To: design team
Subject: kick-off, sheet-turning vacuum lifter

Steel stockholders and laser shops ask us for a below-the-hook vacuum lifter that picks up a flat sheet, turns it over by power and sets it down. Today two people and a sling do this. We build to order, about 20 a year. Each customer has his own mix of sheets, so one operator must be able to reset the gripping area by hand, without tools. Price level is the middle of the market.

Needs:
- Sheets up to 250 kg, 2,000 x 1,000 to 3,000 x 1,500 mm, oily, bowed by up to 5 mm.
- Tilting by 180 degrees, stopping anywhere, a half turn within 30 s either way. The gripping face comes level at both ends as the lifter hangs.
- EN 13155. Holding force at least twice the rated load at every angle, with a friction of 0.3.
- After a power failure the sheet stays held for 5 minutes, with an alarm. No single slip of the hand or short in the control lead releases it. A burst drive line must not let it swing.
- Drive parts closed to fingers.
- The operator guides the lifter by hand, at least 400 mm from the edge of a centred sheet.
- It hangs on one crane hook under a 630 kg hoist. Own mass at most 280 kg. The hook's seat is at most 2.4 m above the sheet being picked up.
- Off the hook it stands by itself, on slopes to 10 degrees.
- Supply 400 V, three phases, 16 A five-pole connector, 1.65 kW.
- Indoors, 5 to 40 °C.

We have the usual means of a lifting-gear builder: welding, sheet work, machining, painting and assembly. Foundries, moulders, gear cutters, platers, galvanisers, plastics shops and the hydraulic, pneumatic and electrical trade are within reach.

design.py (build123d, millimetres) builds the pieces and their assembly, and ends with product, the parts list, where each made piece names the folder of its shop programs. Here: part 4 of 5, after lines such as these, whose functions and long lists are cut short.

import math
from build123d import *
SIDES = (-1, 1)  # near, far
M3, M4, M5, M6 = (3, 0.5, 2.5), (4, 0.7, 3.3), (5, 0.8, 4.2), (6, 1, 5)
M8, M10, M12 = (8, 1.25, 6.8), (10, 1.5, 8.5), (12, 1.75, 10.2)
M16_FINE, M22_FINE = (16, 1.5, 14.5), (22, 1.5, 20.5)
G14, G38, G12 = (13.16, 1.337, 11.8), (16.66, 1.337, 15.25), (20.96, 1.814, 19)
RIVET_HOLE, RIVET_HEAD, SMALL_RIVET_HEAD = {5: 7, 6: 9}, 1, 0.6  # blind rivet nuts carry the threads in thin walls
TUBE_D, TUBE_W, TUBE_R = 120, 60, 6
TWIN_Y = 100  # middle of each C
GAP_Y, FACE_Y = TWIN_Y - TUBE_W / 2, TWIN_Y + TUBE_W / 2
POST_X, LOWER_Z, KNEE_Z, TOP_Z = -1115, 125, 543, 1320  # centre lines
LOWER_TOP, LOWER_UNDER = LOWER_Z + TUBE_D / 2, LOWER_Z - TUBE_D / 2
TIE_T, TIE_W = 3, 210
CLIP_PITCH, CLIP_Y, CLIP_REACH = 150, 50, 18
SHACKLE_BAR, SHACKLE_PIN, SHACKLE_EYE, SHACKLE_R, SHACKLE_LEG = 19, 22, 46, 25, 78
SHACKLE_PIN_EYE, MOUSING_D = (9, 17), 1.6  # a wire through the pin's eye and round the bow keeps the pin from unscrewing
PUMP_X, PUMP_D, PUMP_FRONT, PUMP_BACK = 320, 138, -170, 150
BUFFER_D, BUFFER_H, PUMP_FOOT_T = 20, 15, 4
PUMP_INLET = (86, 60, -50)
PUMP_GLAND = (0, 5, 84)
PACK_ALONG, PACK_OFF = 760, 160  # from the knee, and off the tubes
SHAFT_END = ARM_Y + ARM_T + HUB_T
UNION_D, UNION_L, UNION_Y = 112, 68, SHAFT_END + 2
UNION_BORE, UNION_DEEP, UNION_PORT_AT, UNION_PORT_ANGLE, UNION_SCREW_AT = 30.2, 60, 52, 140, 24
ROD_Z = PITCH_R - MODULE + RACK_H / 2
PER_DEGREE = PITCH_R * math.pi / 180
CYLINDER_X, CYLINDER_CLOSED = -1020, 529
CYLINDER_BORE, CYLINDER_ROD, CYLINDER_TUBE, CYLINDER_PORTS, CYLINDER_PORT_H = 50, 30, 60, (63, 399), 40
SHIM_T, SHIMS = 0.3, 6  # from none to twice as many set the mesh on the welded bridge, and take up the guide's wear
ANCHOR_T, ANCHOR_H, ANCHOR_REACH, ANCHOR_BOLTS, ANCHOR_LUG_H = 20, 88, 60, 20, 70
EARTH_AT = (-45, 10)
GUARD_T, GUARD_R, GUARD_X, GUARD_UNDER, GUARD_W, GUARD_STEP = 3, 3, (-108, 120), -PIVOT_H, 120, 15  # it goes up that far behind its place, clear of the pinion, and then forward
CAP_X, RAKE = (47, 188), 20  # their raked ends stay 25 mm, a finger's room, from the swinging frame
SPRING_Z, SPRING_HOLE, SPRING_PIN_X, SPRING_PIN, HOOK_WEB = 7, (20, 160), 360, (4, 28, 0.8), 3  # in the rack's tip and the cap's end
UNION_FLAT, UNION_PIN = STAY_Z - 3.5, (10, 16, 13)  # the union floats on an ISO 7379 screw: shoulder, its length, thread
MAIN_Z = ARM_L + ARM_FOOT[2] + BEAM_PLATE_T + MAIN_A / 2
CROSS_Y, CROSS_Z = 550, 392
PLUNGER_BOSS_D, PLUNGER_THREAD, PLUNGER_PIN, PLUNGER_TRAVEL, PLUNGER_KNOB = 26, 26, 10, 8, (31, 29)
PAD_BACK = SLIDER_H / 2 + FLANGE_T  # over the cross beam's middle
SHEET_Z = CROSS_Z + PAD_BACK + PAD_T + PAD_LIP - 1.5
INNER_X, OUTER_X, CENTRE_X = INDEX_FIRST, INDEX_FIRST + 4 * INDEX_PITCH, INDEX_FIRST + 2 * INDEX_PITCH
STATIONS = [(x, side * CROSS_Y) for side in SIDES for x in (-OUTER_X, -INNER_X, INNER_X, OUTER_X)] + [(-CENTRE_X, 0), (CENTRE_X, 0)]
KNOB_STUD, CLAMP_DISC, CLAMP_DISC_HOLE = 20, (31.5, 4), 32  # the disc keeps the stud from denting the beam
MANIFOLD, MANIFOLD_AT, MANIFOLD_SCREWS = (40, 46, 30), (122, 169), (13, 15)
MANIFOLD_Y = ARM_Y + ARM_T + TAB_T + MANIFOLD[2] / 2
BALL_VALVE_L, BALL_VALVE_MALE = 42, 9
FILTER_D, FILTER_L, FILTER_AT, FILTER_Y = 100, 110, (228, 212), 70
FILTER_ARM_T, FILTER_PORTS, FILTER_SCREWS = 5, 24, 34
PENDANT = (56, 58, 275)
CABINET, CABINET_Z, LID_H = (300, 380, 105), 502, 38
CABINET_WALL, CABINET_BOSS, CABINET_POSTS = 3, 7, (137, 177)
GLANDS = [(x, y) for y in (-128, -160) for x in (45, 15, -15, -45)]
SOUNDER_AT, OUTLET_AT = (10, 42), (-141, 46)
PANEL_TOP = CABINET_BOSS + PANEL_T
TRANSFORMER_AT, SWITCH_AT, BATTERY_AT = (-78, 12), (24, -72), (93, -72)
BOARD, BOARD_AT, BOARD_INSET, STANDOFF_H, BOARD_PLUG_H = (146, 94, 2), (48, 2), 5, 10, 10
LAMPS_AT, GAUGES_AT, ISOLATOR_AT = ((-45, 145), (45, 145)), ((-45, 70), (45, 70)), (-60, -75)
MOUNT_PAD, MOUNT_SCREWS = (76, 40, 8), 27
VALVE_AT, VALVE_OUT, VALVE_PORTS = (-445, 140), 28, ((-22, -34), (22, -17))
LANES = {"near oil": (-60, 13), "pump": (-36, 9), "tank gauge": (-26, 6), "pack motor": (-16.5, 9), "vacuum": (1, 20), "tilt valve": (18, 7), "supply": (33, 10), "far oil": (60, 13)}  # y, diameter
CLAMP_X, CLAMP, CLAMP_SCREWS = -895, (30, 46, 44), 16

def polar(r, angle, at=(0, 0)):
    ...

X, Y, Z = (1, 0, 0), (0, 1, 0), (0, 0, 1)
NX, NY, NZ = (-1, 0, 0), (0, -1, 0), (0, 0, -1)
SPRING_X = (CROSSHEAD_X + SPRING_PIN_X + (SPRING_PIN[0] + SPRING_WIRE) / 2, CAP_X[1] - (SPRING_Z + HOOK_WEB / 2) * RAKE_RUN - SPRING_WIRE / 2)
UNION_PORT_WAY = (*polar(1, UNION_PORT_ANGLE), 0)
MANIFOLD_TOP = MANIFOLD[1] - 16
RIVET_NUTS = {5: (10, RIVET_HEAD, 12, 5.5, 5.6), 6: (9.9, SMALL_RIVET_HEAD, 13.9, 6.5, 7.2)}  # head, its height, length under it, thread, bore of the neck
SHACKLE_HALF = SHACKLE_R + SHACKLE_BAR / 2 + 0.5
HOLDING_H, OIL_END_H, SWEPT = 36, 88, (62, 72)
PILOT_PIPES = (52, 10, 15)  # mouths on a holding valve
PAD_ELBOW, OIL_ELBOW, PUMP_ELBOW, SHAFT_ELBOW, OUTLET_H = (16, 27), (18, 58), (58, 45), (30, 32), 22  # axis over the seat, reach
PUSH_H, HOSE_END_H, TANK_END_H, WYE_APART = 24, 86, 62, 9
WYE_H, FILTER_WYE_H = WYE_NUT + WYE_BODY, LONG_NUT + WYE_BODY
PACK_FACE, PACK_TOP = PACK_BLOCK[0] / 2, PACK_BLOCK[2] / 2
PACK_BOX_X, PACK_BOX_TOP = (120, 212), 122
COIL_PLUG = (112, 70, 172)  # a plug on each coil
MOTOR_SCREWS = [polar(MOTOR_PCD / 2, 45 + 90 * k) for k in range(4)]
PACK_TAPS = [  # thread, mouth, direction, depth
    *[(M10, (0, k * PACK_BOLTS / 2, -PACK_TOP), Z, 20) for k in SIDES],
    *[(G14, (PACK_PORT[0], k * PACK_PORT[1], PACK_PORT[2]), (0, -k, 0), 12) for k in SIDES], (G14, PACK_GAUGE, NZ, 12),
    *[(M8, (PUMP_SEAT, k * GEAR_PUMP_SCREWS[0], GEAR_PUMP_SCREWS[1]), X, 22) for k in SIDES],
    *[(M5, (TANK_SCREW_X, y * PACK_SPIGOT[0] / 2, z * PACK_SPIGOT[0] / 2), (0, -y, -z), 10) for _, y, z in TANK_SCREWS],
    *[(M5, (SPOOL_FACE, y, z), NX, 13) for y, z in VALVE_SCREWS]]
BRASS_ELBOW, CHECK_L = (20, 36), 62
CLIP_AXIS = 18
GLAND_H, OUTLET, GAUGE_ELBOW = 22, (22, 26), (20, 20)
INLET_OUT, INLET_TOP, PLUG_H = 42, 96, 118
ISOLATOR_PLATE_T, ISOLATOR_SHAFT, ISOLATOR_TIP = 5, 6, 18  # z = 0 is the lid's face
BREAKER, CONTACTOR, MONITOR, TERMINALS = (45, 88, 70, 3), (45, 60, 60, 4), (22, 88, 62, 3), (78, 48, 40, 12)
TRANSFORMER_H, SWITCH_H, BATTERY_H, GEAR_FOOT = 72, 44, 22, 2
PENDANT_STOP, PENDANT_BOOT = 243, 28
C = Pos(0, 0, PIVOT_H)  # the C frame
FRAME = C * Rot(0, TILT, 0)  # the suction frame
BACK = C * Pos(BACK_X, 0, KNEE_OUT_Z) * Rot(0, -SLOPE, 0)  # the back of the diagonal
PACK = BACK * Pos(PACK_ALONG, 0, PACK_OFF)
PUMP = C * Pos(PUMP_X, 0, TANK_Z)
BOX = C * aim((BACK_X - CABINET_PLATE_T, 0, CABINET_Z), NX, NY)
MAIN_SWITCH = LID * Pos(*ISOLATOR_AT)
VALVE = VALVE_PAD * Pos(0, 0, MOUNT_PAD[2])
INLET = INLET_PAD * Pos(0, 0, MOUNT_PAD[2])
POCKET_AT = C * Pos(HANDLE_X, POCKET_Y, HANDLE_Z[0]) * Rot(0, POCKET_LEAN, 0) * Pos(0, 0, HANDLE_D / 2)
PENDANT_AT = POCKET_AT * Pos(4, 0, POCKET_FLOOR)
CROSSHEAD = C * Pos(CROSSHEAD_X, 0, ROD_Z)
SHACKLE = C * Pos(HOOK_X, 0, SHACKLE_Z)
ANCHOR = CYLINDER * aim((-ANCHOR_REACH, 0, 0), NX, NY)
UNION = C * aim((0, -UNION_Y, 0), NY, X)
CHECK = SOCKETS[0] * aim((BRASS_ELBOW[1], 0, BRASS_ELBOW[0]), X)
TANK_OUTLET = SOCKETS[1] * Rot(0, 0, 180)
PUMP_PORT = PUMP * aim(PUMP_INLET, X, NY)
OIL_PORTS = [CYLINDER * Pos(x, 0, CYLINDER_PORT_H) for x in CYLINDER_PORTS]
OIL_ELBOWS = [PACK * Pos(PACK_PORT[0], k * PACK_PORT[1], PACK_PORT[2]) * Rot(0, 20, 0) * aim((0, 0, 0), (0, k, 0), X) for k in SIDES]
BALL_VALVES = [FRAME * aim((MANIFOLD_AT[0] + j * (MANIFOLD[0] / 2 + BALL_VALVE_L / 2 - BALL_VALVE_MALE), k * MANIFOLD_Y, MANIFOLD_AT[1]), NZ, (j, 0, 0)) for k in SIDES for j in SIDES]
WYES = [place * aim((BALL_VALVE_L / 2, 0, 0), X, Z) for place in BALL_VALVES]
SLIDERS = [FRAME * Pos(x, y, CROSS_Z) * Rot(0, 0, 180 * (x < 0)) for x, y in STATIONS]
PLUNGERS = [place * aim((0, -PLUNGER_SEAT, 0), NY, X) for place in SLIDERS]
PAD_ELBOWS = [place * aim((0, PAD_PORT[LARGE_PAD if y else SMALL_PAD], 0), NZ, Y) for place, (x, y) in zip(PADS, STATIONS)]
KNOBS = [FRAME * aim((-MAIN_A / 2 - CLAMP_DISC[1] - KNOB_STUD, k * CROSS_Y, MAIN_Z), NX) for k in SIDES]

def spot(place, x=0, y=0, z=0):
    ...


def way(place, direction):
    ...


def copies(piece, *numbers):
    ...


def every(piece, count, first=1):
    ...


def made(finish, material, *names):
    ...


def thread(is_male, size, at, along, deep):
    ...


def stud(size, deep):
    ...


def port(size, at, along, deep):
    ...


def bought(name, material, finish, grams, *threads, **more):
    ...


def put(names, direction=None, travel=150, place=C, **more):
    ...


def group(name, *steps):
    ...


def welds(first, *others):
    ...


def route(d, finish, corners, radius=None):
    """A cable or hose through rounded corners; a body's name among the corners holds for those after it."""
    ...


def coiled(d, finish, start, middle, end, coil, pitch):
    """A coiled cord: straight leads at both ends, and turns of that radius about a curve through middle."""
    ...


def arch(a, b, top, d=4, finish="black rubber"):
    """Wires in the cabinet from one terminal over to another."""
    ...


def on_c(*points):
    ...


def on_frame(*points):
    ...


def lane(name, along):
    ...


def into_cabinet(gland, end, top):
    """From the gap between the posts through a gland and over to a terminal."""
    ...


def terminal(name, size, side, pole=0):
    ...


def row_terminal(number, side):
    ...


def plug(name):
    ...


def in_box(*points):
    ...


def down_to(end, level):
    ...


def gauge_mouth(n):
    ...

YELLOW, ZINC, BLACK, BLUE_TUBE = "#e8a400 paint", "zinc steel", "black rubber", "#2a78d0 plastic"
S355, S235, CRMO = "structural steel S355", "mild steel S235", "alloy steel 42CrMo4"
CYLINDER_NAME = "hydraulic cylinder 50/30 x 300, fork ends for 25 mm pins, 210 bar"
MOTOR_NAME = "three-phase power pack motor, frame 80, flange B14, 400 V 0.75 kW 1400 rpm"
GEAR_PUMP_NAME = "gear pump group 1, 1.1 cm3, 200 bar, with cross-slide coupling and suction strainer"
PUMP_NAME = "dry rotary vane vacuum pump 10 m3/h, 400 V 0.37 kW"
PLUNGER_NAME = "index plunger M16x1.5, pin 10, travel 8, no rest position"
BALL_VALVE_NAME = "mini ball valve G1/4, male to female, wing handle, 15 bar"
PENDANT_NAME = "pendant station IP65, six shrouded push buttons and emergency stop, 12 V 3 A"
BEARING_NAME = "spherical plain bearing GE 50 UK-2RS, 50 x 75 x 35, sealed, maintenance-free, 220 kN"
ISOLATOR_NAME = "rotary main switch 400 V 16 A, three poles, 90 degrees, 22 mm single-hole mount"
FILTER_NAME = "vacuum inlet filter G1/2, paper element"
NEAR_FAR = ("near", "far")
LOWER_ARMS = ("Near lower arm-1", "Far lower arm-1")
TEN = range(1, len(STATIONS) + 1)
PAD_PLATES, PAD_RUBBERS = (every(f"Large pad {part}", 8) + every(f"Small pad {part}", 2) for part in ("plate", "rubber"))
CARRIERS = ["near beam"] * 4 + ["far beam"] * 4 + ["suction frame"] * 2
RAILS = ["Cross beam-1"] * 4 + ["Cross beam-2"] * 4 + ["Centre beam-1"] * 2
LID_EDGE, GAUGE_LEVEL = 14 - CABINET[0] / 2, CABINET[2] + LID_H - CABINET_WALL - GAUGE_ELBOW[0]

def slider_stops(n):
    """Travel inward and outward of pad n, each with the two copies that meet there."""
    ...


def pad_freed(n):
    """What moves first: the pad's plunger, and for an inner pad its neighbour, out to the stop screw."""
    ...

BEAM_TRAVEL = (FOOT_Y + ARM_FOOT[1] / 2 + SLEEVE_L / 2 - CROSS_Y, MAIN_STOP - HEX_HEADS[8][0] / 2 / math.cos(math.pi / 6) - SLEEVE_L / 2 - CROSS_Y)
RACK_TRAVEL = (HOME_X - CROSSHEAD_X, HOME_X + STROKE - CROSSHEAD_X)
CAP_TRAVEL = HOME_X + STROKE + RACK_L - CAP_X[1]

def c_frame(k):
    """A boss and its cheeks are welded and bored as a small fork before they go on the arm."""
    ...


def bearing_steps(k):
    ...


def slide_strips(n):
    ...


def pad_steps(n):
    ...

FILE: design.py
def pads_onto(beam, numbers):
    """Pads slide on from the beam's ends, the inner first; then plungers, stop screws and plugs."""
    steps = [put(f"@pad {n}", (math.copysign(1, STATIONS[n - 1][0]), 0, 0), 700, FRAME) for n in numbers]
    steps += [put([f"Plunger body-{n}", f"Plunger pin-{n}"], Z, 60, PLUNGERS[n - 1]) for n in numbers]
    steps += [put(copies("Tube elbow", *numbers), NZ, 40, FRAME)]
    for n, j in zip((2 * beam + 1, 2 * beam + 2), SIDES):
        steps += [put(f"Stop rivet nut-{n}", (0, j, 0), 40), put(f"Stop screw-{n}", (0, j, 0), 40), put(f"Cross plug-{n}", (j, 0, 0), 40, FRAME)]
    return steps


def pad_tube(n):
    """From the wye on its ball valve to large pad n, with slack for the last hole and the end of the main beam."""
    (x, y), wye = STATIONS[n - 1], WYES[(n - 1) // 2]
    k, outer = math.copysign(1, y), abs(x) == OUTER_X
    apart = WYE_APART * (1 if outer == (x > 0) else -1)
    loop = {
        OUTER_X: [(500, 270, 170), (490, 270, 400)], INNER_X: [(350, 300, 250), (300, 250, 400)],
        -INNER_X: [(-60, 240, 225), (-60, 450, 245), (-135, 450, 260), (-135, 265, 300), (-125, 255, 416)],
        -OUTER_X: [(-95, 240, 195), (-95, 430, 215), (-175, 430, 245), (-175, 270, 330), (-230, 270, 416)]}[x]
    return route(10, BLUE_TUBE, ["suction frame", spot(wye, apart, 0, WYE_H - 8), spot(wye, apart, 0, WYE_H + 70), *on_frame(*[(a, k * b, c) for a, b, c in loop]), f"pad {n}", spot(PAD_ELBOWS[n - 1], PAD_ELBOW[1] + 80, 0, PAD_ELBOW[0]), spot(PAD_ELBOWS[n - 1], PAD_ELBOW[1] - 8, 0, PAD_ELBOW[0])], 120)


def small_pad_tube(k):
    n, (x, z), y = (k + 19) // 2, MANIFOLD_AT, k * (MANIFOLD_Y + MANIFOLD[2] / 2 + PAD_ELBOW[0])
    level = CROSS_Z + PAD_BACK - PAD_ELBOW[0]
    return route(10, BLUE_TUBE, ["suction frame", *on_frame((x, y, z + PAD_ELBOW[1] - 8), (x, y, level - 30)), f"pad {n}", *on_frame((k * CENTRE_X, y, level)), spot(PAD_ELBOWS[n - 1], PAD_ELBOW[1] - 8, 0, PAD_ELBOW[0])], 60)


def oil_hose(k):
    name, place = f"{NEAR_FAR[k > 0]} oil", OIL_ELBOWS[k > 0]
    y, d = LANES[name]
    over_motor = [spot(place, OIL_ELBOW[1], 0, OIL_ELBOW[0]), spot(place, OIL_ELBOW[1] + 60, 0, OIL_ELBOW[0]), spot(PACK, 205, k * 96, 45), spot(PACK, 295, k * 96, -45), spot(PACK, 305, y, -112), lane(name, PACK_ALONG + 305), lane(name, 100)]
    rear, front = (CYLINDER_X + x for x in CYLINDER_PORTS)
    top, clamp = ROD_Z + CYLINDER_PORT_H + HOLDING_H, CLAMP_Z
    if k < 0:
        return route(d, BLACK, over_motor + on_c((-1091, y, 440), (rear, 0, 385), (rear, 0, top + OIL_END_H)), 70)
    return route(d, BLACK, over_motor + on_c((-1091, y - 12, 235), (-1020, y - 8, clamp + 8), (-950, TWIN_Y, clamp), (-845, TWIN_Y, clamp), (-750, 0, top + SWEPT[0]), (front - SWEPT[1], 0, top + SWEPT[0])), 70)


CLIP_Z, CLIP_MIDDLE = TOP_Z - TUBE_D / 2 - TIE_T - CLIP_AXIS, CLIP_Y + CLIP_REACH + 8
CLAMP_Z, VALVE_Y = LOWER_TOP + RIVET_HEAD + CLAMP[2] / 2, -FACE_Y - MOUNT_PAD[2] - VALVE_OUT
SUPPLY_TOP = MANIFOLD_AT[1] + MANIFOLD_TOP + PUSH_H


def pilot_pipe(k):
    """Each holding valve is opened from the other one's line."""
    mouth, apart, level = PILOT_PIPES
    return route(6, ZINC, [spot(place, j * mouth, k * apart, level) for place, j in zip(OIL_PORTS, (1, -1))])


def mousing():
    eye, clear = SHACKLE_HALF + SHACKLE_PIN_EYE[1], SHACKLE_BAR / 2 + MOUSING_D
    half = [(clear, eye, 0), (clear, SHACKLE_HALF + 4, SHACKLE_EYE / 2 + 6), (clear, SHACKLE_R - clear, SHACKLE_EYE / 2 + 8)]
    return route(MOUSING_D, "stainless steel", [spot(SHACKLE, *p) for p in ((1, eye, 0), *half, *[(-x, y, z) for x, y, z in reversed(half)], (-1, eye, 0))])


def in_clip(x, dy, dz):
    return (x, CLIP_MIDDLE + dy, CLIP_Z + dz)


if __name__ == "__main__":
    product = {
        "name": "Vacuum manipulator VM 250/10-180 HYD",
        "yearly": 20,
        "pieces": {
            **made(YELLOW, S355, "Near lower arm", "Far lower arm", "Post", "Diagonal", "Top arm", "Heel plate", "Knee plate", "Shoulder plate", "Pivot cheek", "Bearing boss", "Bridge", "Anchor plate", "Lug rib", "Lug strip", "Head plate", "Tilt arm", "Arm foot"),
            **made(YELLOW, S235, "Arm cap", "Foot", "Tie plate", "Tank tube", "Tank end", "Tank socket", "Pump pad", "Mount pad", "Hose bar", "Cabinet plate", "Gusset", "Pack bracket", "Lower stay", "Upper stay", "Handle loop", "Pocket floor", "Pendant pocket", "Slider", "Slider flange", "Plunger boss", "Manifold tab"),
            **made(ZINC, S355, "Main beam", "Beam plate", "Beam sleeve", "Saddle", "Cross beam", "Centre beam", "Filter arm", "Clamp disc"),
            **made(ZINC, S235, "Guard wrap", "Guard side", "Guard seat", "Guard hood", "Rack sleeve", "Rack cap", "Cap end", "Rack cover", "Rack cover end", "Belly cover", "Belly cover end", "Union stay", "Screw sleeve", "Stop spacer"),
            **made("stainless steel", "stainless steel 304", "Guide shim"),
            **made("steel", "spring steel", "Cap spring"),
            **made("steel", CRMO, "Tilt shaft", "Pinion", "Rack", "Anchor pin", "Crosshead pin"),
            **made("blackened steel", "steel C45", "Hub", "Anchor lug", "Guide bar"),
            **made("bronze", "phosphor bronze", "Thrust washer", "Roller"),
            **made("black plastic", "acetal (POM)", "Union body", "Rack guide", "Hose comb"),
            **made("aluminium", "aluminium 6061-T6", "Large pad plate", "Small pad plate", "Mounting panel"),
            **made("#1f5fc4 paint", "aluminium 6061-T6", "Manifold"),
            **made("#b8222c rubber", "rubber NBR", "Large pad rubber", "Small pad rubber"),
            **made("green", "FR4", "Control board"),
            "Sheet": bought("galvanised steel sheet 2000 x 1200 x 2", "steel", "#a9ab9c paint", 37700, prop=True),
            "Shackle bow": bought("dee shackle with screw pin, 4.75 t", "steel", ZINC, 760, port((SHACKLE_PIN, 2.5), (0, SHACKLE_HALF - SHACKLE_BAR - 1, 0), Y, SHACKLE_BAR + 1)),
            "Shackle pin": bought("screw pin 22 mm for a 4.75 t shackle", "steel", "#b8222c paint", 260, thread(True, (SHACKLE_PIN, 2.5), (0, 0, -2 * SHACKLE_HALF), Z, SHACKLE_BAR + 3)),
            "Master link": bought("master link EN 1677-4, 16 mm, grade 8", "steel", "#b8222c paint", 680),
            "Cylinder barrel": bought(CYLINDER_NAME, "steel", "black paint", 4583, *[port(G38, (x, 0, CYLINDER_PORT_H), NZ, 12) for x in CYLINDER_PORTS]),
            "Cylinder rod": bought(CYLINDER_NAME, "steel, hard chromed", "chrome", 3340),
            "Holding valve": bought("counterbalance valve on a G3/8 banjo bolt, 20 l/min, set to 200 bar, pilot ratio 4:1, two 6 mm pipe couplings", "steel", ZINC, 560, stud(G38, 11), port(G38, (0, 0, HOLDING_H), NZ, 12)),
            "Oil hose end": bought("crimped hose end DN6 with swivel adaptor G3/8, straight", "steel", ZINC, 110, stud(G38, 11)),
            "Swept hose end": bought("crimped hose end DN6 with swivel adaptor G3/8, swept 90 degrees", "steel", ZINC, 130, stud(G38, 11)),
            "Oil elbow": bought("crimped hose end DN6 with swivel adaptor G1/4, compact 90 degrees", "steel", ZINC, 120, stud(G14, 10)),
            "Pack block": bought("power pack centre block with check valve and valve plate, relief 180 bar, port relief 80 bar on the piston side", "aluminium", "aluminium", 2700, *[port(*tap) for tap in PACK_TAPS]),
            "Pack motor": bought(MOTOR_NAME, "aluminium", "#123f9c paint", 6200, *[port(M6, (PACK_FACE, y, z), X, 15) for y, z in MOTOR_SCREWS]),
            "Pack rotor": bought(MOTOR_NAME, "steel", "steel", 2800),
            "Pack terminal box": bought(MOTOR_NAME, "pa6", "black plastic", 200),
            "Pack cowl": bought(MOTOR_NAME, "steel", "#123f9c paint", 450),
            "Gear pump": bought(GEAR_PUMP_NAME, "aluminium", "aluminium", 900),
            "Gear pump shaft": bought(GEAR_PUMP_NAME, "steel", "steel", 480),
            "Oil tank": bought("power pack oil tank 4 l, with filler breather and neck seal", "steel", "black paint", 2000),
            "Tilt valve": bought("solenoid valve 4/3 ISO 4401-03, float centre, two coils 12 V 22 W", "steel", "black paint", 1800),
            "Oil gauge": bought("oil pressure gauge 40, 0 to 250 bar, on an elbow G1/4", "steel", "chrome", 110, stud(G14, 10)),
            "Pump motor": bought(PUMP_NAME, "aluminium", "#9a9a98 paint", 4600),
            "Pump head": bought(PUMP_NAME, "cast iron", "#8a8890 paint", 4200, port(G12, PUMP_INLET, NX, 14)),
            "Pump rotor": bought(PUMP_NAME, "steel", "steel", 2500),
            "Pump cowl": bought(PUMP_NAME, "steel", "#9a9a98 paint", 200),
            "Buffer": bought("rubber-metal mount 20 x 15, M6 studs 7 and 13", "rubber", BLACK, 18, stud(M6, 7), thread(True, M6, (0, 0, BUFFER_H), Z, 13)),
            "Pump elbow": bought("long hose elbow G1/2, hose 13", "steel", ZINC, 140, stud(G12, 12)),
            "Brass elbow": bought("pipe elbow G1/2, both ends male", "brass", "brass", 110, stud(G12, 12), thread(True, G12, (BRASS_ELBOW[1], 0, BRASS_ELBOW[0]), X, 12)),
            "Check valve": bought("vacuum check valve G1/2, both ends female", "brass", "brass", 190, port(G12, (0, 0, 0), Z, 14), port(G12, (0, 0, CHECK_L), NZ, 14)),
            "Short hose end": bought("crimped hose end DN13 with swivel adaptor G1/2, short", "steel", ZINC, 130, stud(G12, 12)),
            "Long hose end": bought("crimped hose end DN13 with swivel adaptor G1/2", "steel", ZINC, 170, stud(G12, 12)),
            "Tank outlet": bought("hose elbow G1/2, hose 13, with a 6 mm push-in branch", "brass", "nickel", 120, stud(G12, 12)),
            "Grip valve": bought("vacuum impulse valve 3/2, G1/2, two coils 12 V 8 W", "aluminium", "#8f8d88 paint", 750, *[port(G12, (x, y, VALVE_OUT), (-x / abs(x), 0, 0), 13) for x, y in VALVE_PORTS]),
            "Valve fitting": bought("tube fitting G1/2, 12 mm tube, straight", "brass", "nickel", 90, stud(G12, 11)),
            "Union fitting": bought("push-in fitting G3/8, 12 mm tube, straight", "brass", "nickel", 32, stud(G38, 9)),
            "Supply fitting": bought("push-in fitting G1/4, 10 mm tube, straight", "brass", "nickel", 29, stud(G14, 7)),
            "Main elbow": bought("extended push-in swivel elbow G1/2, 12 mm tube", "brass", "nickel", 80, stud(G12, 11)),
            "Tube elbow": bought("push-in elbow G1/4, 10 mm tube", "pbt", "#1f5fc4 plastic", 24, stud(G14, 7)),
            "Valve wye": bought("push-in Y fitting G1/4, two 10 mm tubes", "pbt", "black plastic", 34, stud(G14, 7)),
            "Filter wye": bought("extended push-in swivel Y fitting G1/2, two 10 mm tubes", "pbt", "black plastic", 72, stud(G12, 11)),
            "Ball valve": bought(BALL_VALVE_NAME, "brass", "nickel", 62, thread(True, G14, (-BALL_VALVE_L / 2, 0, 0), X, BALL_VALVE_MALE), port(G14, (BALL_VALVE_L / 2, 0, 0), NX, 9)),
            "Valve handle": bought(BALL_VALVE_NAME, "aluminium", "red paint", 12),
            "Filter can": bought(FILTER_NAME, "steel", "black paint", 620, *[port(G12, (k * FILTER_PORTS, 0, 0), Z, 15) for k in SIDES], *[port(M8, (0, k * FILTER_SCREWS, 0), Z, 14) for k in SIDES]),
            "Filter element": bought(FILTER_NAME, "paper", "white", 60),
            "Vacuum hose clamp": bought("hose clamp DIN 3015, 20 mm", "PP", "grey plastic", 40),
            "Oil hose clamp": bought("hose clamp DIN 3015, 13 mm", "PP", "grey plastic", 45),
            "Hose clip": bought("cushioned loop clip 32 mm, M6", "steel", ZINC, 22),
            "Slide strip": bought("self-adhesive UHMW-PE slide tape 25 x 0.5, 90 long", "polyethylene", "black plastic", 1.1),
            "Plunger body": bought(PLUNGER_NAME, "zinc steel", ZINC, 38, stud(M16_FINE, PLUNGER_THREAD)),
            "Plunger pin": bought(PLUNGER_NAME, "steel pin, blackened, with a pa6 knob", "black", 38),
            "Star knob": bought("star knob 50, M10x20 stud, DIN 6336", "steel stud, pa6 grip", "black plastic", 58, stud(M10, KNOB_STUD)),
            "Main plug": bought("ribbed plug for square tube 80 x 80 x 3", "polyethylene", "black plastic", 38),
            "Cross plug": bought("ribbed plug for tube 60 x 40 x 2.5", "polyethylene", "black plastic", 12),
            "Key": bought("parallel key DIN 6885 A 14 x 9 x 100", "steel C45", "steel", 96),
            "Circlip": bought("shaft circlip DIN 471 25 x 1.2, groove 23.9 x 1.3", "spring steel", "blackened spring steel", 1.8),
            "Bearing outer ring": bought(BEARING_NAME, "bearing steel, PTFE lined", "steel", 280),
            "Bearing inner ring": bought(BEARING_NAME, "bearing steel, hard chromed", "chrome", 280),
            "Bore circlip": bought("bore circlip DIN 472 75 x 2.5, groove 78 x 2.65", "spring steel", "blackened spring steel", 22),
            "Spring pin": bought("slotted spring pin ISO 8752 4 x 28, heavy duty, 11.24 kN", "spring steel", "oiled spring steel", 1.6),
            "Union screw": bought("shoulder screw 10 x 16, M8, ISO 7379, 12.9", "alloy steel 12.9", "blackened steel", 24, stud(M8, UNION_PIN[2])),
            **{name: bought(f"blind rivet nut M{size[0]}, {head} head, sheet 0.5-3, steel", ZINC, ZINC, grams, port(size, (0, 0, -RIVET_NUTS[size[0]][2]), Z, RIVET_NUTS[size[0]][3]))
               for name, size, head, grams in (("Rivet nut", M5, "flat", 2), ("Stop rivet nut", M6, "reduced", 3.4))},
            "O-ring": {"bought": "ORING 30x3"},
            "Supply inlet": bought("surface inlet IEC 60309, 16 A, 400 V, five poles", "pa6", "light grey plastic", 260),
            "Supply plug": bought("connector IEC 60309, 16 A, 400 V, five poles, on a coiled cable", "pa6", "red plastic", 200),
            "Cabinet box": bought("enclosure base 380 x 300 x 105, IP65, threaded knock-outs", "PC", "#b9bbb8 plastic", 1050, *[port(M16_FINE, (x, y, 0), Z, 8) for x, y in GLANDS], port(M16_FINE, (CABINET[0] / 2, *OUTLET_AT), NX, 8), *[port(M5, (a * CABINET_POSTS[0], b * CABINET_POSTS[1], CABINET[2]), NZ, 16) for a in SIDES for b in SIDES]),
            "Cabinet lid": bought("enclosure lid 380 x 300 x 38, IP65, with gasket", "PC", "#b9bbb8 plastic", 600),
            "Gland": bought("cable gland M16 x 1.5, cable 4 to 10 mm, IP68", "pa6", "light grey plastic", 9, stud(M16_FINE, 8)),
            "Elbow gland": bought("elbow cable gland M16 x 1.5, IP68", "pa6", "light grey plastic", 18, stud(M16_FINE, 8)),
            "Sounder": bought("panel sounder 22 mm, 6 to 14 V 0.3 W, 95 dB, screw terminals", "pa6", "black plastic", 25, stud(M22_FINE, 16)),
            "Green lamp": bought("signal lamp 22 mm, LED, 12 V 0.25 W, green, screw terminals", "pa6", "green plastic", 17, stud(M22_FINE, 16)),
            "Red lamp": bought("signal lamp 22 mm, LED, 12 V 0.25 W, red, screw terminals", "pa6", "red plastic", 17, stud(M22_FINE, 16)),
            "Panel nut": bought("panel nut M22 x 1.5", "pa6", "black plastic", 2, port(M22_FINE, (0, 0, 0), Z, 5)),
            "Isolator": bought(ISOLATOR_NAME, "pa6", "black plastic", 80, thread(True, M22_FINE, (0, 0, ISOLATOR_PLATE_T), NZ, ISOLATOR_PLATE_T + CABINET_WALL)),
            "Isolator shaft": bought(ISOLATOR_NAME, "pa6", "black plastic", 5),
            "Isolator plate": bought("screw-on front plate 48 x 48, M22 x 1.5", "pa6", "yellow plastic", 11, port(M22_FINE, (0, 0, 0), Z, ISOLATOR_PLATE_T)),
            "Isolator handle": bought("push-on wing knob for a 4 mm square shaft", "pa6", "red plastic", 11),
            "Vacuum gauge": bought("back-entry gauge 63, vacuum -1 to 0 bar, G1/4", "steel", "white paint", 113, stud(G14, 13)),
            "Gauge fitting": bought("push-in elbow G1/4 female, 6 mm tube", "brass", "nickel", 22, port(G14, (0, 0, 0), Z, 12)),
            "Long rail": bought("top-hat rail EN 60715 35 x 7.5, 240 long", "steel", ZINC, 85),
            "Short rail": bought("top-hat rail EN 60715 35 x 7.5, 112 long", "steel", ZINC, 40),
            "Motor breaker": bought("motor protection circuit breaker 400 V, 1 to 2.5 A, with rail clip", "pa6", "dark grey plastic", 260),
            "Contactor": bought("mini contactor 400 V 9 A, coil 12 V 3 W, with rail clip", "pa6", "grey plastic", 210),
            "Phase monitor": bought("phase sequence relay 400 V, with rail clip", "pa6", "white plastic", 95),
            "Terminal row": bought("terminal block row 12 x 2.5 mm2, four of them earth terminals, with rail clips", "pa6", "grey plastic", 110),
            "Transformer": bought("control transformer 400 V to 15 V, 80 VA, with primary fuse and bridge rectifier", "steel", "dark grey paint", 1600),
            "Vacuum switch": bought("vacuum switch set to -60 kPa, changeover 12 V 1 A, two 6 mm ports", "pa6", "black plastic", 80),
            "Alarm battery": bought("battery box with a 9 V block", "pa6", "black plastic", 62),
            "Standoff": bought("hexagon standoff M3 x 10, male to female", "brass", "nickel", 2, stud(M3, 6), port(M3, (0, 0, STANDOFF_H), NZ, 7)),
            "Earth lug": bought("ring terminal M6, 2.5 mm2", "copper", "tin", 2),
            "Pendant": bought(PENDANT_NAME, "PP", "#d8d8d2 plastic", 430),
            "Pendant button": bought(PENDANT_NAME, "PP", "black plastic", 22),
            "Emergency stop": bought(PENDANT_NAME, "PP", "red plastic", 45),
            # Screws in steel and aluminium go in with medium thread-locking compound, pipe threads with sealant
            **{name: {"bought": size, "finish": ZINC} for name, size in {
                "Bolt washer": "ISO7089 M12", "Anchor bolt": "ISO4017 M12x40", "Foot bolt": "ISO4017 M12x25", "Pack bolt": "ISO4017 M10x20", "Stop bolt": "ISO4017 M8x90", "Tab bolt": "ISO4017 M8x16", "Filter bolt": "ISO4017 M8x16",
                "Stop nut": "ISO7040 M8", "Pump nut": "ISO7040 M6", "Clip nut": "ISO7040 M6", "Cabinet nut": "ISO7040 M6", "Hub screw": "ISO4762 M10x25", "Bridge screw": "ISO4762 M8x30", "Pad screw": "ISO4762 M6x16",
                "Cabinet screw": "ISO4762 M6x25", "Mount screw": "ISO4762 M6x12", "Earth screw": "ISO4762 M6x12", "Stop screw": "ISO4762 M6x16", "Clamp screw": "ISO4762 M5x60", "Comb screw": "ISO4762 M5x30",
                "Lid screw": "ISO4762 M5x45", "Manifold screw": "ISO4762 M5x35", "Board screw": "ISO4762 M3x6", "Guide screw": "ISO7380 M6x70", "Clip screw": "ISO7380 M6x16", "Stay screw": "ISO7380 M5x25",
                "Guard screw": "ISO7380 M5x25", "Belly screw": "ISO7380 M5x16", "Hood screw": "ISO7380 M5x16", "Cover screw": "ISO7380 M5x16", "Rail screw": "ISO7380 M4x8", "Gear screw": "ISO7380 M4x8",
                "Set screw": "ISO4026 M8x12", "Motor screw": "ISO4762 M6x50", "Gear pump screw": "ISO4762 M8x90", "Tank screw": "ISO7380 M5x10", "Valve screw": "ISO4762 M5x60"}.items()},
        },
        "bodies": {
            "C frame": [LOWER_ARMS[0]],
            "suction frame": [
                "Tilt shaft-1", *every("Bearing inner ring", 2), "Key-1", "Pinion-1", "Set screw-1", *every("Tilt arm", 2), *every("Arm foot", 2), *every("Hub", 2), *every("Hub screw", 8), "Main beam-1", *every("Beam plate", 2), *every("Foot bolt", 8), *every("Bolt washer", 8, 3),
                *every("Stop bolt", 2), *every("Stop nut", 2), *every("Stop spacer", 2), *copies("Stop rivet nut", 5, 6), *every("Main plug", 2), *copies("Saddle", 5, 6), "Centre beam-1", *copies("Cross plug", 5, 6), *copies("Stop screw", 5, 6), *copies("Tube elbow", 11, 12),
                *every("Manifold tab", 2), *every("Tab bolt", 4), *every("Manifold", 2), *every("Manifold screw", 4), *every("Supply fitting", 2), *every("Ball valve", 4), *every("Valve wye", 4),
                "Filter arm-1", "Filter can-1", "Filter element-1", *every("Filter bolt", 2), "Filter wye-1", *every("Main elbow", 2), "Sheet-1"],  # only the vacuum holds the sheet
            "rack": ["Rack-1", "Cylinder rod-1", "Crosshead pin-1", "Spring pin-1", *every("Roller", 2)],  # the rollers turn freely on their pin
            "rack cap": ["Rack cap-1", "Cap end-1"],
            **{f"{side} beam": [f"Beam sleeve-{n}", f"Cross beam-{n}", *every("Saddle", 2, 2 * n - 1), *every("Cross plug", 2, 2 * n - 1), *every("Stop screw", 2, 2 * n - 1), *every("Stop rivet nut", 2, 2 * n - 1), f"Clamp disc-{n}"] for n, side in enumerate(NEAR_FAR, 1)},
            **{f"{side} knob": [f"Star knob-{n}"] for n, side in enumerate(NEAR_FAR, 1)},
            **{f"pad {n}": [f"Slider-{n}", *slide_strips(n), f"Slider flange-{n}", f"Plunger boss-{n}", f"Plunger body-{n}", PAD_PLATES[n - 1], PAD_RUBBERS[n - 1], *every("Pad screw", 4, 4 * n - 3), f"Tube elbow-{n}"] for n in TEN},
            **{f"plunger {n}": [f"Plunger pin-{n}"] for n in TEN},
            **{f"shut-off {n}": [f"Valve handle-{n}"] for n in range(1, 5)},
            "main switch": ["Isolator shaft-1", "Isolator handle-1"],
        },
        "joins": [  # all welds are MAG fillet and butt welds
            *[join for n in (1, 2) for join in (
                *welds(LOWER_ARMS[n - 1], f"Post-{n}", f"Heel plate-{n}", f"Arm cap-{n}", f"Foot-{n}", f"Pivot cheek-{2 * n - 1}", f"Pivot cheek-{2 * n}", "Anchor plate-1"),
                *welds(f"Post-{n}", f"Diagonal-{n}", f"Heel plate-{n}", f"Knee plate-{n}", "Cabinet plate-1", f"Lower stay-{n}"),
                *welds(f"Diagonal-{n}", f"Top arm-{n}", f"Knee plate-{n}", f"Shoulder plate-{n}", f"Gusset-{n}", f"Upper stay-{n}", "Pack bracket-1", *every("Hose bar", 2)),
                *welds(f"Top arm-{n}", f"Shoulder plate-{n}", *every("Lug rib", 3), "Tie plate-1", "Head plate-1"),
                *welds(f"Pivot cheek-{2 * n - 1}", f"Bearing boss-{n}", "Bridge-1"), *welds(f"Pivot cheek-{2 * n}", f"Bearing boss-{n}"),
                *welds("Handle loop-1", f"Lower stay-{n}", f"Upper stay-{n}"), *welds("Cabinet plate-1", f"Gusset-{n}"),
                *welds("Tank tube-1", f"Tank end-{n}", f"Pump pad-{n}"), *welds(f"Tank end-{n}", f"Tank socket-{n}"),
                *welds(f"Guard side-{n}", "Guard wrap-1", "Guard seat-1"), *welds(f"Tilt arm-{n}", f"Arm foot-{n}"), *welds("Main beam-1", f"Beam plate-{n}", f"Saddle-{n + 4}"), *welds("Centre beam-1", f"Saddle-{n + 4}"),
                *welds(f"Beam sleeve-{n}", *every("Saddle", 2, 2 * n - 1)), *welds(f"Cross beam-{n}", *every("Saddle", 2, 2 * n - 1)),
                [f"Bore circlip-{n}", f"Bearing boss-{n}", "snap"], [f"Main plug-{n}", "Main beam-1", "press"], [f"Circlip-{n}", "Anchor pin-1", "snap"])],
            *welds("Lug strip-1", *every("Lug rib", 3)), *welds("Head plate-1", "Tank tube-1"), *welds("Mount pad-1", LOWER_ARMS[0]), *welds("Mount pad-2", "Diagonal-2"),
            *welds("Pocket floor-1", "Handle loop-1", "Pendant pocket-1"), *welds("Main beam-1", "Filter arm-1"),
            *welds("Guard wrap-1", "Guard seat-1"), *welds("Guard hood-1", "Rack sleeve-1"), *welds("Rack cap-1", "Cap end-1"), *welds("Rack cover-1", "Rack cover end-1"), *welds("Belly cover-1", "Belly cover end-1"), ["Spring pin-1", "Rack-1", "press"],
            *[join for n in TEN for join in (*welds(f"Slider-{n}", f"Slider flange-{n}", f"Plunger boss-{n}"), *[[strip, f"Slider-{n}", "glue"] for strip in slide_strips(n)], [PAD_RUBBERS[n - 1], PAD_PLATES[n - 1], "glue"])],
            *[[f"{piece}-{n}", RAILS[2 * n - 2 if n < 6 else 9], how] for n in range(1, 7) for piece, how in (("Cross plug", "press"), ("Stop rivet nut", "crimp"))],
            *[[f"Rivet nut-{n}", wall, "crimp"] for n, wall in enumerate([*LOWER_ARMS * 9, *every("Arm cap", 2) * 2, "Guard wrap-1", "Guard wrap-1"], 1)],  # each folds to a collar behind its wall
            *[[name, "Long rail-1", "snap"] for name in (*every("Motor breaker", 2), *every("Contactor", 2), "Phase monitor-1")], ["Terminal row-1", "Short rail-1", "snap"],
            ["Master link-1", "Shackle bow-1", "linked"], ["Lug strip-1", "Shackle pin-1", "rests"], ["Pendant-1", "Pocket floor-1", "rests"], ["Isolator handle-1", "Isolator shaft-1", "press"],
            ["Supply plug-1", "Supply inlet-1", "press"],  # held by its contacts and by the catch of its lid
        ],
        "joints": [
            {"name": "tilt", "type": "hinge", "on": "C frame", "moves": "suction frame", "at": spot(C), "axis": NY, "range": [-x / PER_DEGREE for x in reversed(RACK_TRAVEL)]},
            {"name": "rack", "type": "slide", "on": "C frame", "moves": "rack", "at": spot(CROSSHEAD), "axis": X, "range": RACK_TRAVEL},
            {"name": "rack cap", "type": "slide", "on": "C frame", "moves": "rack cap", "at": spot(C, CAP_X[1], 0, ROD_Z), "axis": X, "range": [0, CAP_TRAVEL], "comes_out": True},  # it pulls right out once its spring is unhooked
            *[joint for n, (side, k) in enumerate(zip(NEAR_FAR, SIDES), 1) for joint in (
                {"name": f"{side} beam", "type": "slide", "on": "suction frame", "moves": f"{side} beam", "at": spot(FRAME, 0, k * CROSS_Y, MAIN_Z), "axis": (0, k, 0), "range": BEAM_TRAVEL, "after": {f"{side} knob": 360}, "holds_by": [f"Clamp disc-{n}", "Main beam-1"]},
                {"name": f"{side} knob", "type": "screw", "on": f"{side} beam", "moves": f"{side} knob", "at": spot(KNOBS[n - 1]), "axis": way(FRAME, NX), "pitch": M10[1], "range": [0, 9 * 360], "comes_out": True})],
            *[joint for n in TEN for joint in (
                {"name": f"pad {n}", "type": "slide", "on": CARRIERS[n - 1], "moves": f"pad {n}", "at": spot(SLIDERS[n - 1]), "axis": way(SLIDERS[n - 1], X), "range": [stop[0] for stop in slider_stops(n)], "after": pad_freed(n), "holds_by": [f"Plunger pin-{n}", RAILS[n - 1]]},
                {"name": f"plunger {n}", "type": "slide", "on": f"pad {n}", "moves": f"plunger {n}", "at": spot(PLUNGERS[n - 1]), "axis": way(PLUNGERS[n - 1], Z), "range": [0, PLUNGER_TRAVEL], "holds_by": [f"Plunger pin-{n}", f"Plunger body-{n}"]})],
            *[{"name": f"shut-off {n}", "type": "hinge", "on": "suction frame", "moves": f"shut-off {n}", "at": spot(place), "axis": way(place, NZ), "range": [0, 90], "holds_by": [f"Valve handle-{n}", f"Ball valve-{n}"]} for n, place in enumerate(BALL_VALVES, 1)],
            {"name": "main switch", "type": "hinge", "on": "C frame", "moves": "main switch", "at": spot(MAIN_SWITCH), "axis": way(MAIN_SWITCH, Z), "range": [0, 90], "holds_by": ["Isolator shaft-1", "Isolator-1"]},  # 0 is on
        ],
        "stops": [
            *[{"joint": "rack", "at": at, "between": ["Cylinder rod-1", "Cylinder barrel-1"]} for at in RACK_TRAVEL],  # the piston bottoms
            {"joint": "rack cap", "at": 0, "between": ["Cap end-1", "Rack sleeve-1"]},
            *[{"joint": f"{side} beam", "at": at, "between": [f"Beam sleeve-{n}", f"{other}-{n}"]} for n, side in enumerate(NEAR_FAR, 1) for at, other in zip(BEAM_TRAVEL, ("Beam plate", "Stop bolt"))],
            *[{"joint": f"pad {n}", "at": at, "between": pair} for n in TEN for at, pair in slider_stops(n)],
        ],
        "couples": [{"follows": "rack", "drive": "tilt", "ratio": -PER_DEGREE, "between": ["Rack-1", "Pinion-1"]}],
        "followers": [{"joint": "rack cap", "between": ["Cap end-1", "Rack-1"], "toward": -1}],
        "springs": [{"copy": "Cap spring-1", "from": ["rack", spot(C, SPRING_X[0], 0, ROD_Z + SPRING_Z)], "to": ["rack cap", spot(C, SPRING_X[1], 0, ROD_Z + SPRING_Z)]}],
        # The 1257 mm2 rod side pulls at 90 mm, and 88% reach the frame: 1590 N m at 160 bar, 1790 at the relief's 180 bar, where the pump asks 0.6 kW.
        # 1.43 l/min raise the frame at 12 degrees a second and lower it at 8. The brake is the pair of holding valves on the cylinder's ports: the rated sheet
        # makes 119 bar, and they hold to 200 even with a burst hose
        "drives": [{"joint": "tilt", "by": ["Cylinder barrel-1", "Cylinder rod-1"], "rated": 1590, "peak": 1790, "speed": 12, "brake": True}],
        "tools": [{"on": "Centre beam-1", "at": spot(FRAME, 0, 0, SHEET_Z), "payload_kg": 250}],

        # Rails
        #   400 V, 3 phases and earth, 3.2 A: coiled cable > inlet > terminal row > main switch > two motor breakers, phase monitor and transformer.
        #   15 V AC, 5 A: transformer > its rectifier > control board, with a 5 A fuse.  12 V DC, 3 A: step-down converter on the board.  9 V: alarm battery, with a resettable fuse on the board.
        # Loads and inputs
        #   Pack motor 1.9 A: pack breaker > pack contactor > "pack motor" cable; the contactor's coil follows either tilt relay.
        #   Vacuum pump 1.1 A: pump breaker > pump contactor > "pump" cable. The phase monitor closes this contactor and feeds the tilt buttons, so neither motor runs backwards.
        #   Tilt valve 1.8 A: tilt buttons > two relays on the board, which feed one coil at a time > "tilt valve" cable. Without current it centres.
        #   Tilt permit: a third relay, closed by the vacuum switch at -60 kPa; or, with nothing gripped, while the "tilt empty" button is held, which also sounds the horn.
        #   Grip valve 0.7 A pulses, only while the frame stands still > grey cable. One release button switches the coil's plus and the other its return,
        #   so no single short in the cord vents the pads. It keeps its position without current.
        #   Emergency stop: in the pendant, in the return of the tilt relays, the pack contactor and the release coil; it drops them all and leaves the vacuum on.
        #   Vacuum switch > board > green lamp, or red lamp and sounder. A relay on the board puts the battery on the sounder when the mains fail.
        #   A latching relay follows the grip valve, so the sounder is silent while nothing is gripped.
        #   Earth: inlet > terminal row, which bonds rails and panel > both motor cables, and the green wire to its own screw on the frame.
        # Each run of wires is one cable, and all leads to the lid pass its far edge so that it swings open
        "cables": [
            oil_hose(-1), oil_hose(1), pilot_pipe(-1), pilot_pipe(1), mousing(),
            route(20, BLACK, [spot(PUMP_PORT, PUMP_ELBOW[1], 0, PUMP_ELBOW[0]), *on_c((464, -60, 1265), (464, -262, 1328)), spot(CHECK, 0, 0, CHECK_L + TANK_END_H)], 150),
            route(20, BLACK, [spot(TANK_OUTLET, PUMP_ELBOW[1], 0, OUTLET_H), *on_c((-20, 264, 1328), (-10, 200, 1222), (-30, 72, 1205), in_clip(-130, -4, -3), in_clip(-250, -4, -3), (-400, 20, 1224)), lane("vacuum", 880), lane("vacuum", 100), *on_c((-1091, -8, 215), (-960, -TWIN_Y, CLAMP_Z), (-840, -TWIN_Y, CLAMP_Z), (-770, VALVE_Y, CLAMP_Z), (-640, VALVE_Y, VALVE_AT[1] + VALVE_PORTS[0][1])), spot(VALVE, VALVE_PORTS[0][0] - HOSE_END_H, VALVE_PORTS[0][1], VALVE_OUT)], 75),
            route(12, BLUE_TUBE, [spot(VALVE, VALVE_PORTS[1][0] + HOSE_END_H - 22, VALVE_PORTS[1][1], VALVE_OUT), spot(VALVE, 190, VALVE_PORTS[1][1], VALVE_OUT), spot(UNION, *polar(180, UNION_PORT_ANGLE), UNION_PORT_AT), spot(UNION, *polar(UNION_D / 2 + 12, UNION_PORT_ANGLE), UNION_PORT_AT)], 200),
            route(12, BLUE_TUBE, ["suction frame", *on_frame((SHAFT_ELBOW[1] - 8, SHAFT_END + SHAFT_ELBOW[0], 0), (85, SHAFT_END + SHAFT_ELBOW[0], 0), (FILTER_AT[0] - FILTER_PORTS, FILTER_Y + SHAFT_ELBOW[0], 110), (FILTER_AT[0] - FILTER_PORTS, FILTER_Y + SHAFT_ELBOW[0], FILTER_AT[1] - SHAFT_ELBOW[1] + 8))], 70),
            route(10, BLUE_TUBE, ["suction frame", *on_frame((FILTER_AT[0] + FILTER_PORTS, FILTER_Y + FILTER_WYE_H - 8, FILTER_AT[1] + WYE_APART), (FILTER_AT[0] + FILTER_PORTS, MANIFOLD_Y, FILTER_AT[1] + WYE_APART), (230, MANIFOLD_Y, 300), (MANIFOLD_AT[0], MANIFOLD_Y, 300), (MANIFOLD_AT[0], MANIFOLD_Y, SUPPLY_TOP))]),
            route(10, BLUE_TUBE, ["suction frame", *on_frame((FILTER_AT[0] + FILTER_PORTS, FILTER_Y + FILTER_WYE_H - 8, FILTER_AT[1] - WYE_APART), (FILTER_AT[0] + FILTER_PORTS, 158, FILTER_AT[1] - WYE_APART), (300, 158, 290), (260, -MANIFOLD_Y, 330), (MANIFOLD_AT[0], -MANIFOLD_Y, 300), (MANIFOLD_AT[0], -MANIFOLD_Y, SUPPLY_TOP))]),
            *[pad_tube(n) for n in range(1, 9)], small_pad_tube(-1), small_pad_tube(1),
            route(6, BLUE_TUBE, [spot(TANK_OUTLET, 0, 0, OUTLET_H + 26), *on_c((98, 315, 1328), (30, 300, 1290), (20, 160, 1251), in_clip(20, -2, 12), in_clip(-240, -2, 12), (-330, -26, 1251), (-390, -26, 1226)), lane("tank gauge", 880), lane("tank gauge", 60), *on_c((-1116, -30, 420)), spot(BOX, 22, GLANDS[5][1] + 30, -70), *in_box((*GLANDS[5], -66), (*GLANDS[5], 104), (LID_EDGE, -150, GAUGE_LEVEL), (LID_EDGE, 25, GAUGE_LEVEL), (GAUGES_AT[0][0], 25, GAUGE_LEVEL), gauge_mouth(0))]),
            route(6, BLUE_TUBE, [spot(VALVE, -17, -8, VALVE_OUT + 24), *on_c((-520, -190, 132), (-660, -146, 132), (-790, -146, 196), (-860, -58, 196), (-1113, -45, 196)), *into_cabinet(4, (SWITCH_AT[0] - 4, SWITCH_AT[1] - 6, PANEL_TOP + SWITCH_H), 80)]),
            route(6, BLUE_TUBE, in_box(gauge_mouth(1), (GAUGES_AT[1][0], 8, GAUGE_LEVEL), (LID_EDGE + 10, 8, GAUGE_LEVEL), (LID_EDGE + 10, -36, GAUGE_LEVEL), (-20, -40, 88), *down_to((SWITCH_AT[0] - 4, SWITCH_AT[1] + 8, PANEL_TOP + SWITCH_H), 86))),
            coiled(7, "#e8641c rubber", (spot(INLET, 0, INLET_TOP + PLUG_H, INLET_OUT), Z), on_c((-640, 180, 1400), (-648, 180, 1560), (-610, 180, 1800)), None, 14, 22),
            route(10, BLACK, [spot(INLET, 39, -28, INLET_OUT), *on_c((-800, 180, 1085), (-800, 33, 1085)), lane("supply", 580), lane("supply", 64), *into_cabinet(3, row_terminal(1, -1), 82)]),
            route(9, BLACK, [spot(PUMP, *PUMP_GLAND), *on_c((PUMP_X, 60, 1399), (PUMP_X - 30, 200, 1399), (275, 200, 1226), (120, 86, 1226), (55, 86, 1226), in_clip(10, 10, 2), in_clip(-230, 10, 2), (-300, 80, 1204), (-400, -36, 1204)), lane("pump", 880), lane("pump", 64), *into_cabinet(0, terminal("pump contactor", CONTACTOR, -1), 100)]),
            route(9, BLACK, [spot(PACK, sum(PACK_BOX_X) / 2, 66, 102), spot(PACK, sum(PACK_BOX_X) / 2, 112, 102), spot(PACK, 150, 112, -110), spot(PACK, 130, -16.5, -120), lane("pack motor", PACK_ALONG + 70), lane("pack motor", 64), *into_cabinet(1, terminal("pack contactor", CONTACTOR, -1), 100)]),
            route(7, BLACK, [spot(PACK, COIL_PLUG[0] + 20, COIL_PLUG[1], COIL_PLUG[2] + 26), spot(PACK, COIL_PLUG[0] + 20, COIL_PLUG[1], 226), spot(PACK, 128, 128, 226), spot(PACK, 110, 128, -105), spot(PACK, 90, 18, -125), lane("tilt valve", PACK_ALONG + 40), lane("tilt valve", 64), *into_cabinet(2, plug("tilt valve"), 72)]),
            route(6, BLACK, [spot(PACK, COIL_PLUG[0] + 22, k * (COIL_PLUG[1] - 14), 160) for k in SIDES]),
            route(7, "grey rubber", [spot(VALVE, -40, 78, VALVE_OUT), *on_c((-560, VALVE_Y, 218), (-660, -141, 142), (-775, -141, 192), (-850, -50, 192), (-1000, -30, 192), (-1113, 15, 192)), *into_cabinet(6, plug("grip valve"), 68)], 60),
            route(4, "green rubber", [spot(ANCHOR, EARTH_AT[0], EARTH_AT[1] + 20, ANCHOR_T + 3), *on_c((-1103, 45, 175), (-1128, 45, 215)), *into_cabinet(7, row_terminal(4, -1), 66)]),
            coiled(6, BLACK, (spot(BOX, CABINET[0] / 2 + OUTLET[0], OUTLET_AT[0] - OUTLET[1], OUTLET_AT[1]), NZ), on_c((-1238, -178, 305), (-1228, -195, 190), (-1262, -230, 100), (-1325, -262, 100), (-1385, -268, 170), (-1445, -266, 150), (-1478, -270, 10), (-1508, -252, 20), (-1470, -244, 150), (-1400, -246, 262), (-1335, -244, 370), (-1335, -218, 465), (-1362, -196, 480)), (spot(PENDANT_AT, 0, 0, PENDANT[2] + PENDANT_BOOT), way(PENDANT_AT, NZ)), 8, 11),
            route(6, BLACK, [spot(BOX, CABINET[0] / 2 + OUTLET[0], *OUTLET_AT), spot(BOX, 100, *OUTLET_AT), spot(BOX, 70, -110, 78), spot(BOX, *plug("pendant")[:2], 70), spot(BOX, *plug("pendant"))]),
            route(5, BLACK, in_box((ISOLATOR_AT[0] - 22, ISOLATOR_AT[1] - 12, 108), (LID_EDGE, ISOLATOR_AT[1] - 12, 108), (LID_EDGE, row_terminal(2, 1)[1], 80), *down_to(row_terminal(2, 1), 76))),
            route(5, BLACK, in_box((ISOLATOR_AT[0] - 22, ISOLATOR_AT[1] + 12, 108), (LID_EDGE, ISOLATOR_AT[1] + 12, 108), (LID_EDGE, 138, 104), *down_to(terminal("pump breaker", BREAKER, 1, -1), 104))),
            arch(terminal("pump breaker", BREAKER, 1), terminal("pack breaker", BREAKER, 1, -1), 94, 5),
            arch(terminal("pack breaker", BREAKER, 1, 1), terminal("monitor", MONITOR, 1), 92),
            arch(terminal("pump breaker", BREAKER, -1), terminal("pump contactor", CONTACTOR, 1, -0.5), 98, 5),
            arch(terminal("pack breaker", BREAKER, -1), terminal("pack contactor", CONTACTOR, 1, -0.5), 105, 5),
            arch(terminal("pack breaker", BREAKER, 1), (TRANSFORMER_AT[0] - 20, TRANSFORMER_AT[1] + 26, PANEL_TOP + TRANSFORMER_H - 12), 105),
            arch((*TRANSFORMER_AT, PANEL_TOP + TRANSFORMER_H + 8), plug("transformer"), 107),
            arch(plug("contactors"), terminal("pack contactor", CONTACTOR, -1, -1.5), 82),
            arch(terminal("pack contactor", CONTACTOR, -1, 1.5), terminal("monitor", MONITOR, -1, 1), 109, 3),
            arch(terminal("monitor", MONITOR, -1), terminal("pump contactor", CONTACTOR, -1, 1), 82, 3),
            route(3, BLACK, in_box((LAMPS_AT[0][0] - 10, LAMPS_AT[0][1], 118), (LID_EDGE, LAMPS_AT[0][1], 118), (LID_EDGE, 95, 118), (0, 95, 118), (25, 45, 112), *down_to(plug("green lamp"), 108))),
            route(3, BLACK, in_box((LAMPS_AT[1][0] - 10, LAMPS_AT[1][1], 118), (10, LAMPS_AT[1][1], 118), (-20, 125, 128), (LID_EDGE, 125, 128), (LID_EDGE, 103, 128), (72, 103, 120), *down_to(plug("red lamp"), 112))),
            route(3, BLACK, [spot(BOX, CABINET[0] / 2 - 24, SOUNDER_AT[0], SOUNDER_AT[1] + 10), spot(BOX, CABINET[0] / 2 - 24, SOUNDER_AT[0], 68), spot(BOX, *plug("sounder")[:2], 68), spot(BOX, *plug("sounder"))]),
            arch((SWITCH_AT[0] + 14, SWITCH_AT[1] + 9, PANEL_TOP + SWITCH_H), plug("vacuum switch"), 84, 3),
            arch((*BATTERY_AT, PANEL_TOP + BATTERY_H), plug("battery"), 56, 3),
        ],
        "order": [  # each weldment is painted or galvanised before anything is fitted to it, and hose ends come on their hoses
            *c_frame(-1), *c_frame(1), put("@near C"), put(["Anchor plate-1", "Bridge-1", *every("Lug rib", 3), *every("Hose bar", 2)], Y), put("@far C", Y),
            put("Lug strip-1", Z), put("Tie plate-1", NZ), put("Head plate-1", X),
            group("tank", put("Tank tube-1"), put("Tank end-1", NY), put("Tank end-2", Y), put("Tank socket-1", NY), put("Tank socket-2", Y), put(every("Pump pad", 2), X)), put("@tank", X),
            put("Pack bracket-1", Z, place=BACK), put("Cabinet plate-1", NX), put("Gusset-1", NY), put("Gusset-2", Y), put([*every("Lower stay", 2), *every("Upper stay", 2)], NX, 400), put("Handle loop-1", NX),
            group("pocket", put("Pendant pocket-1"), put("Pocket floor-1", NZ, place=POCKET_AT)), put("@pocket", Z, place=POCKET_AT),
            group("ram", put(["Cylinder barrel-1", "Cylinder rod-1"]), put("Anchor lug-1", NX), put("Anchor pin-1", NY), put("Circlip-1", NY, 30), put("Circlip-2", Y, 30), put("Rack-1", X), put("Crosshead pin-1", NY),
                  put("Roller-1", NY), put("Roller-2", Y), put("Guide bar-1", NY), put("Guide bar-2", Y), put(every("Holding valve", 2), Z), put("Cap spring-1", X, 200), put("Spring pin-1", NY, 40)),
            put(every("Rivet nut", 8), Z, 30), put(every("Rivet nut", 10, 9), NZ, 30), put(every("Rivet nut", 4, 19), X, 30),
            put("@ram", NZ, 300), put(every("Bolt washer", 2), NX, 60), put(every("Anchor bolt", 2), NX, 60), *[put(every(name, 4, first), out) for name in ("Screw sleeve", "Guide screw") for first, out in ((1, NY), (5, Y))],
            group("guide", put("Rack guide-1"), *[put(name, Z, 30) for name in every("Guide shim", SHIMS)]), put("@guide", X, 300), put(every("Bridge screw", 2), Z),
            *bearing_steps(1), put("Pinion-1", NZ, 250), group("shaft", put("Tilt shaft-1"), put("Key-1", X, place=FRAME)), put("@shaft", NY, 400), *bearing_steps(-1), put("Set screw-1", NX, 30, FRAME),
            group("guard", put("Guard wrap-1"), put("Guard side-1", NY), put("Guard side-2", Y), put("Guard seat-1", Z), put(every("Rivet nut", 2, 23), X, 30)),
            put("@guard", path=[(-GUARD_STEP, 0, 0), (0, 0, -250)]), put(every("Guard screw", 4), NZ),
            group("hood", put("Guard hood-1"), put("Rack sleeve-1", X)), put("@hood", X), put(every("Hood screw", 6), X, 40),
            group("cap", put("Rack cap-1"), put("Cap end-1", X)), put("@cap", X, 180),  # the spring is drawn out through the cap's end with a wire, and hooked
            *[step for n, k in ((1, -1), (2, 1)) for step in (
                put(f"Thrust washer-{n}", (0, k, 0)),
                group(f"arm {n}", put(f"Tilt arm-{n}"), put(f"Arm foot-{n}", Z, place=FRAME), put(f"Hub-{n}", (0, k, 0)), put(every("Hub screw", 4, 4 * n - 3), (0, k, 0)), put(f"Manifold tab-{n}", (0, k, 0)), put(every("Tab bolt", 2, 2 * n - 1), (0, k, 0))),
                put(f"@arm {n}", (0, k, 0)))],
            group("belly", put("Belly cover-1"), put("Belly cover end-1", Z)), put("@belly", NZ), put(every("Belly screw", 4), NZ), put("Union stay-1", NY), put(every("Stay screw", 2), NZ),
            group("union", put("Union body-1"), put("O-ring-2", Y, 60), put("O-ring-1", Y, 60), put("Union fitting-1", UNION_PORT_WAY, 40, UNION)), put("@union", NY), put("Union screw-1", Z, 60),
            group("top cover", put("Rack cover-1"), put("Rack cover end-1", NZ)), put("@top cover", Z), put(every("Cover screw", 4), Z, 40), put(["Oil hose end-1", "Swept hose end-1"], Z, 40),
            *[pad_steps(n) for n in TEN],
            group("main beam", put("Main beam-1"), put(every("Beam plate", 2), NZ, place=FRAME), put("Saddle-5", NX, place=FRAME), put(["Saddle-6", "Filter arm-1"], X, place=FRAME), put("Centre beam-1", Z, place=FRAME)),
            put("@main beam", Z, 200, FRAME), put(every("Bolt washer", 8, 3), Z, 60, FRAME), put(every("Foot bolt", 8), Z, 60, FRAME), *pads_onto(2, (9, 10)),
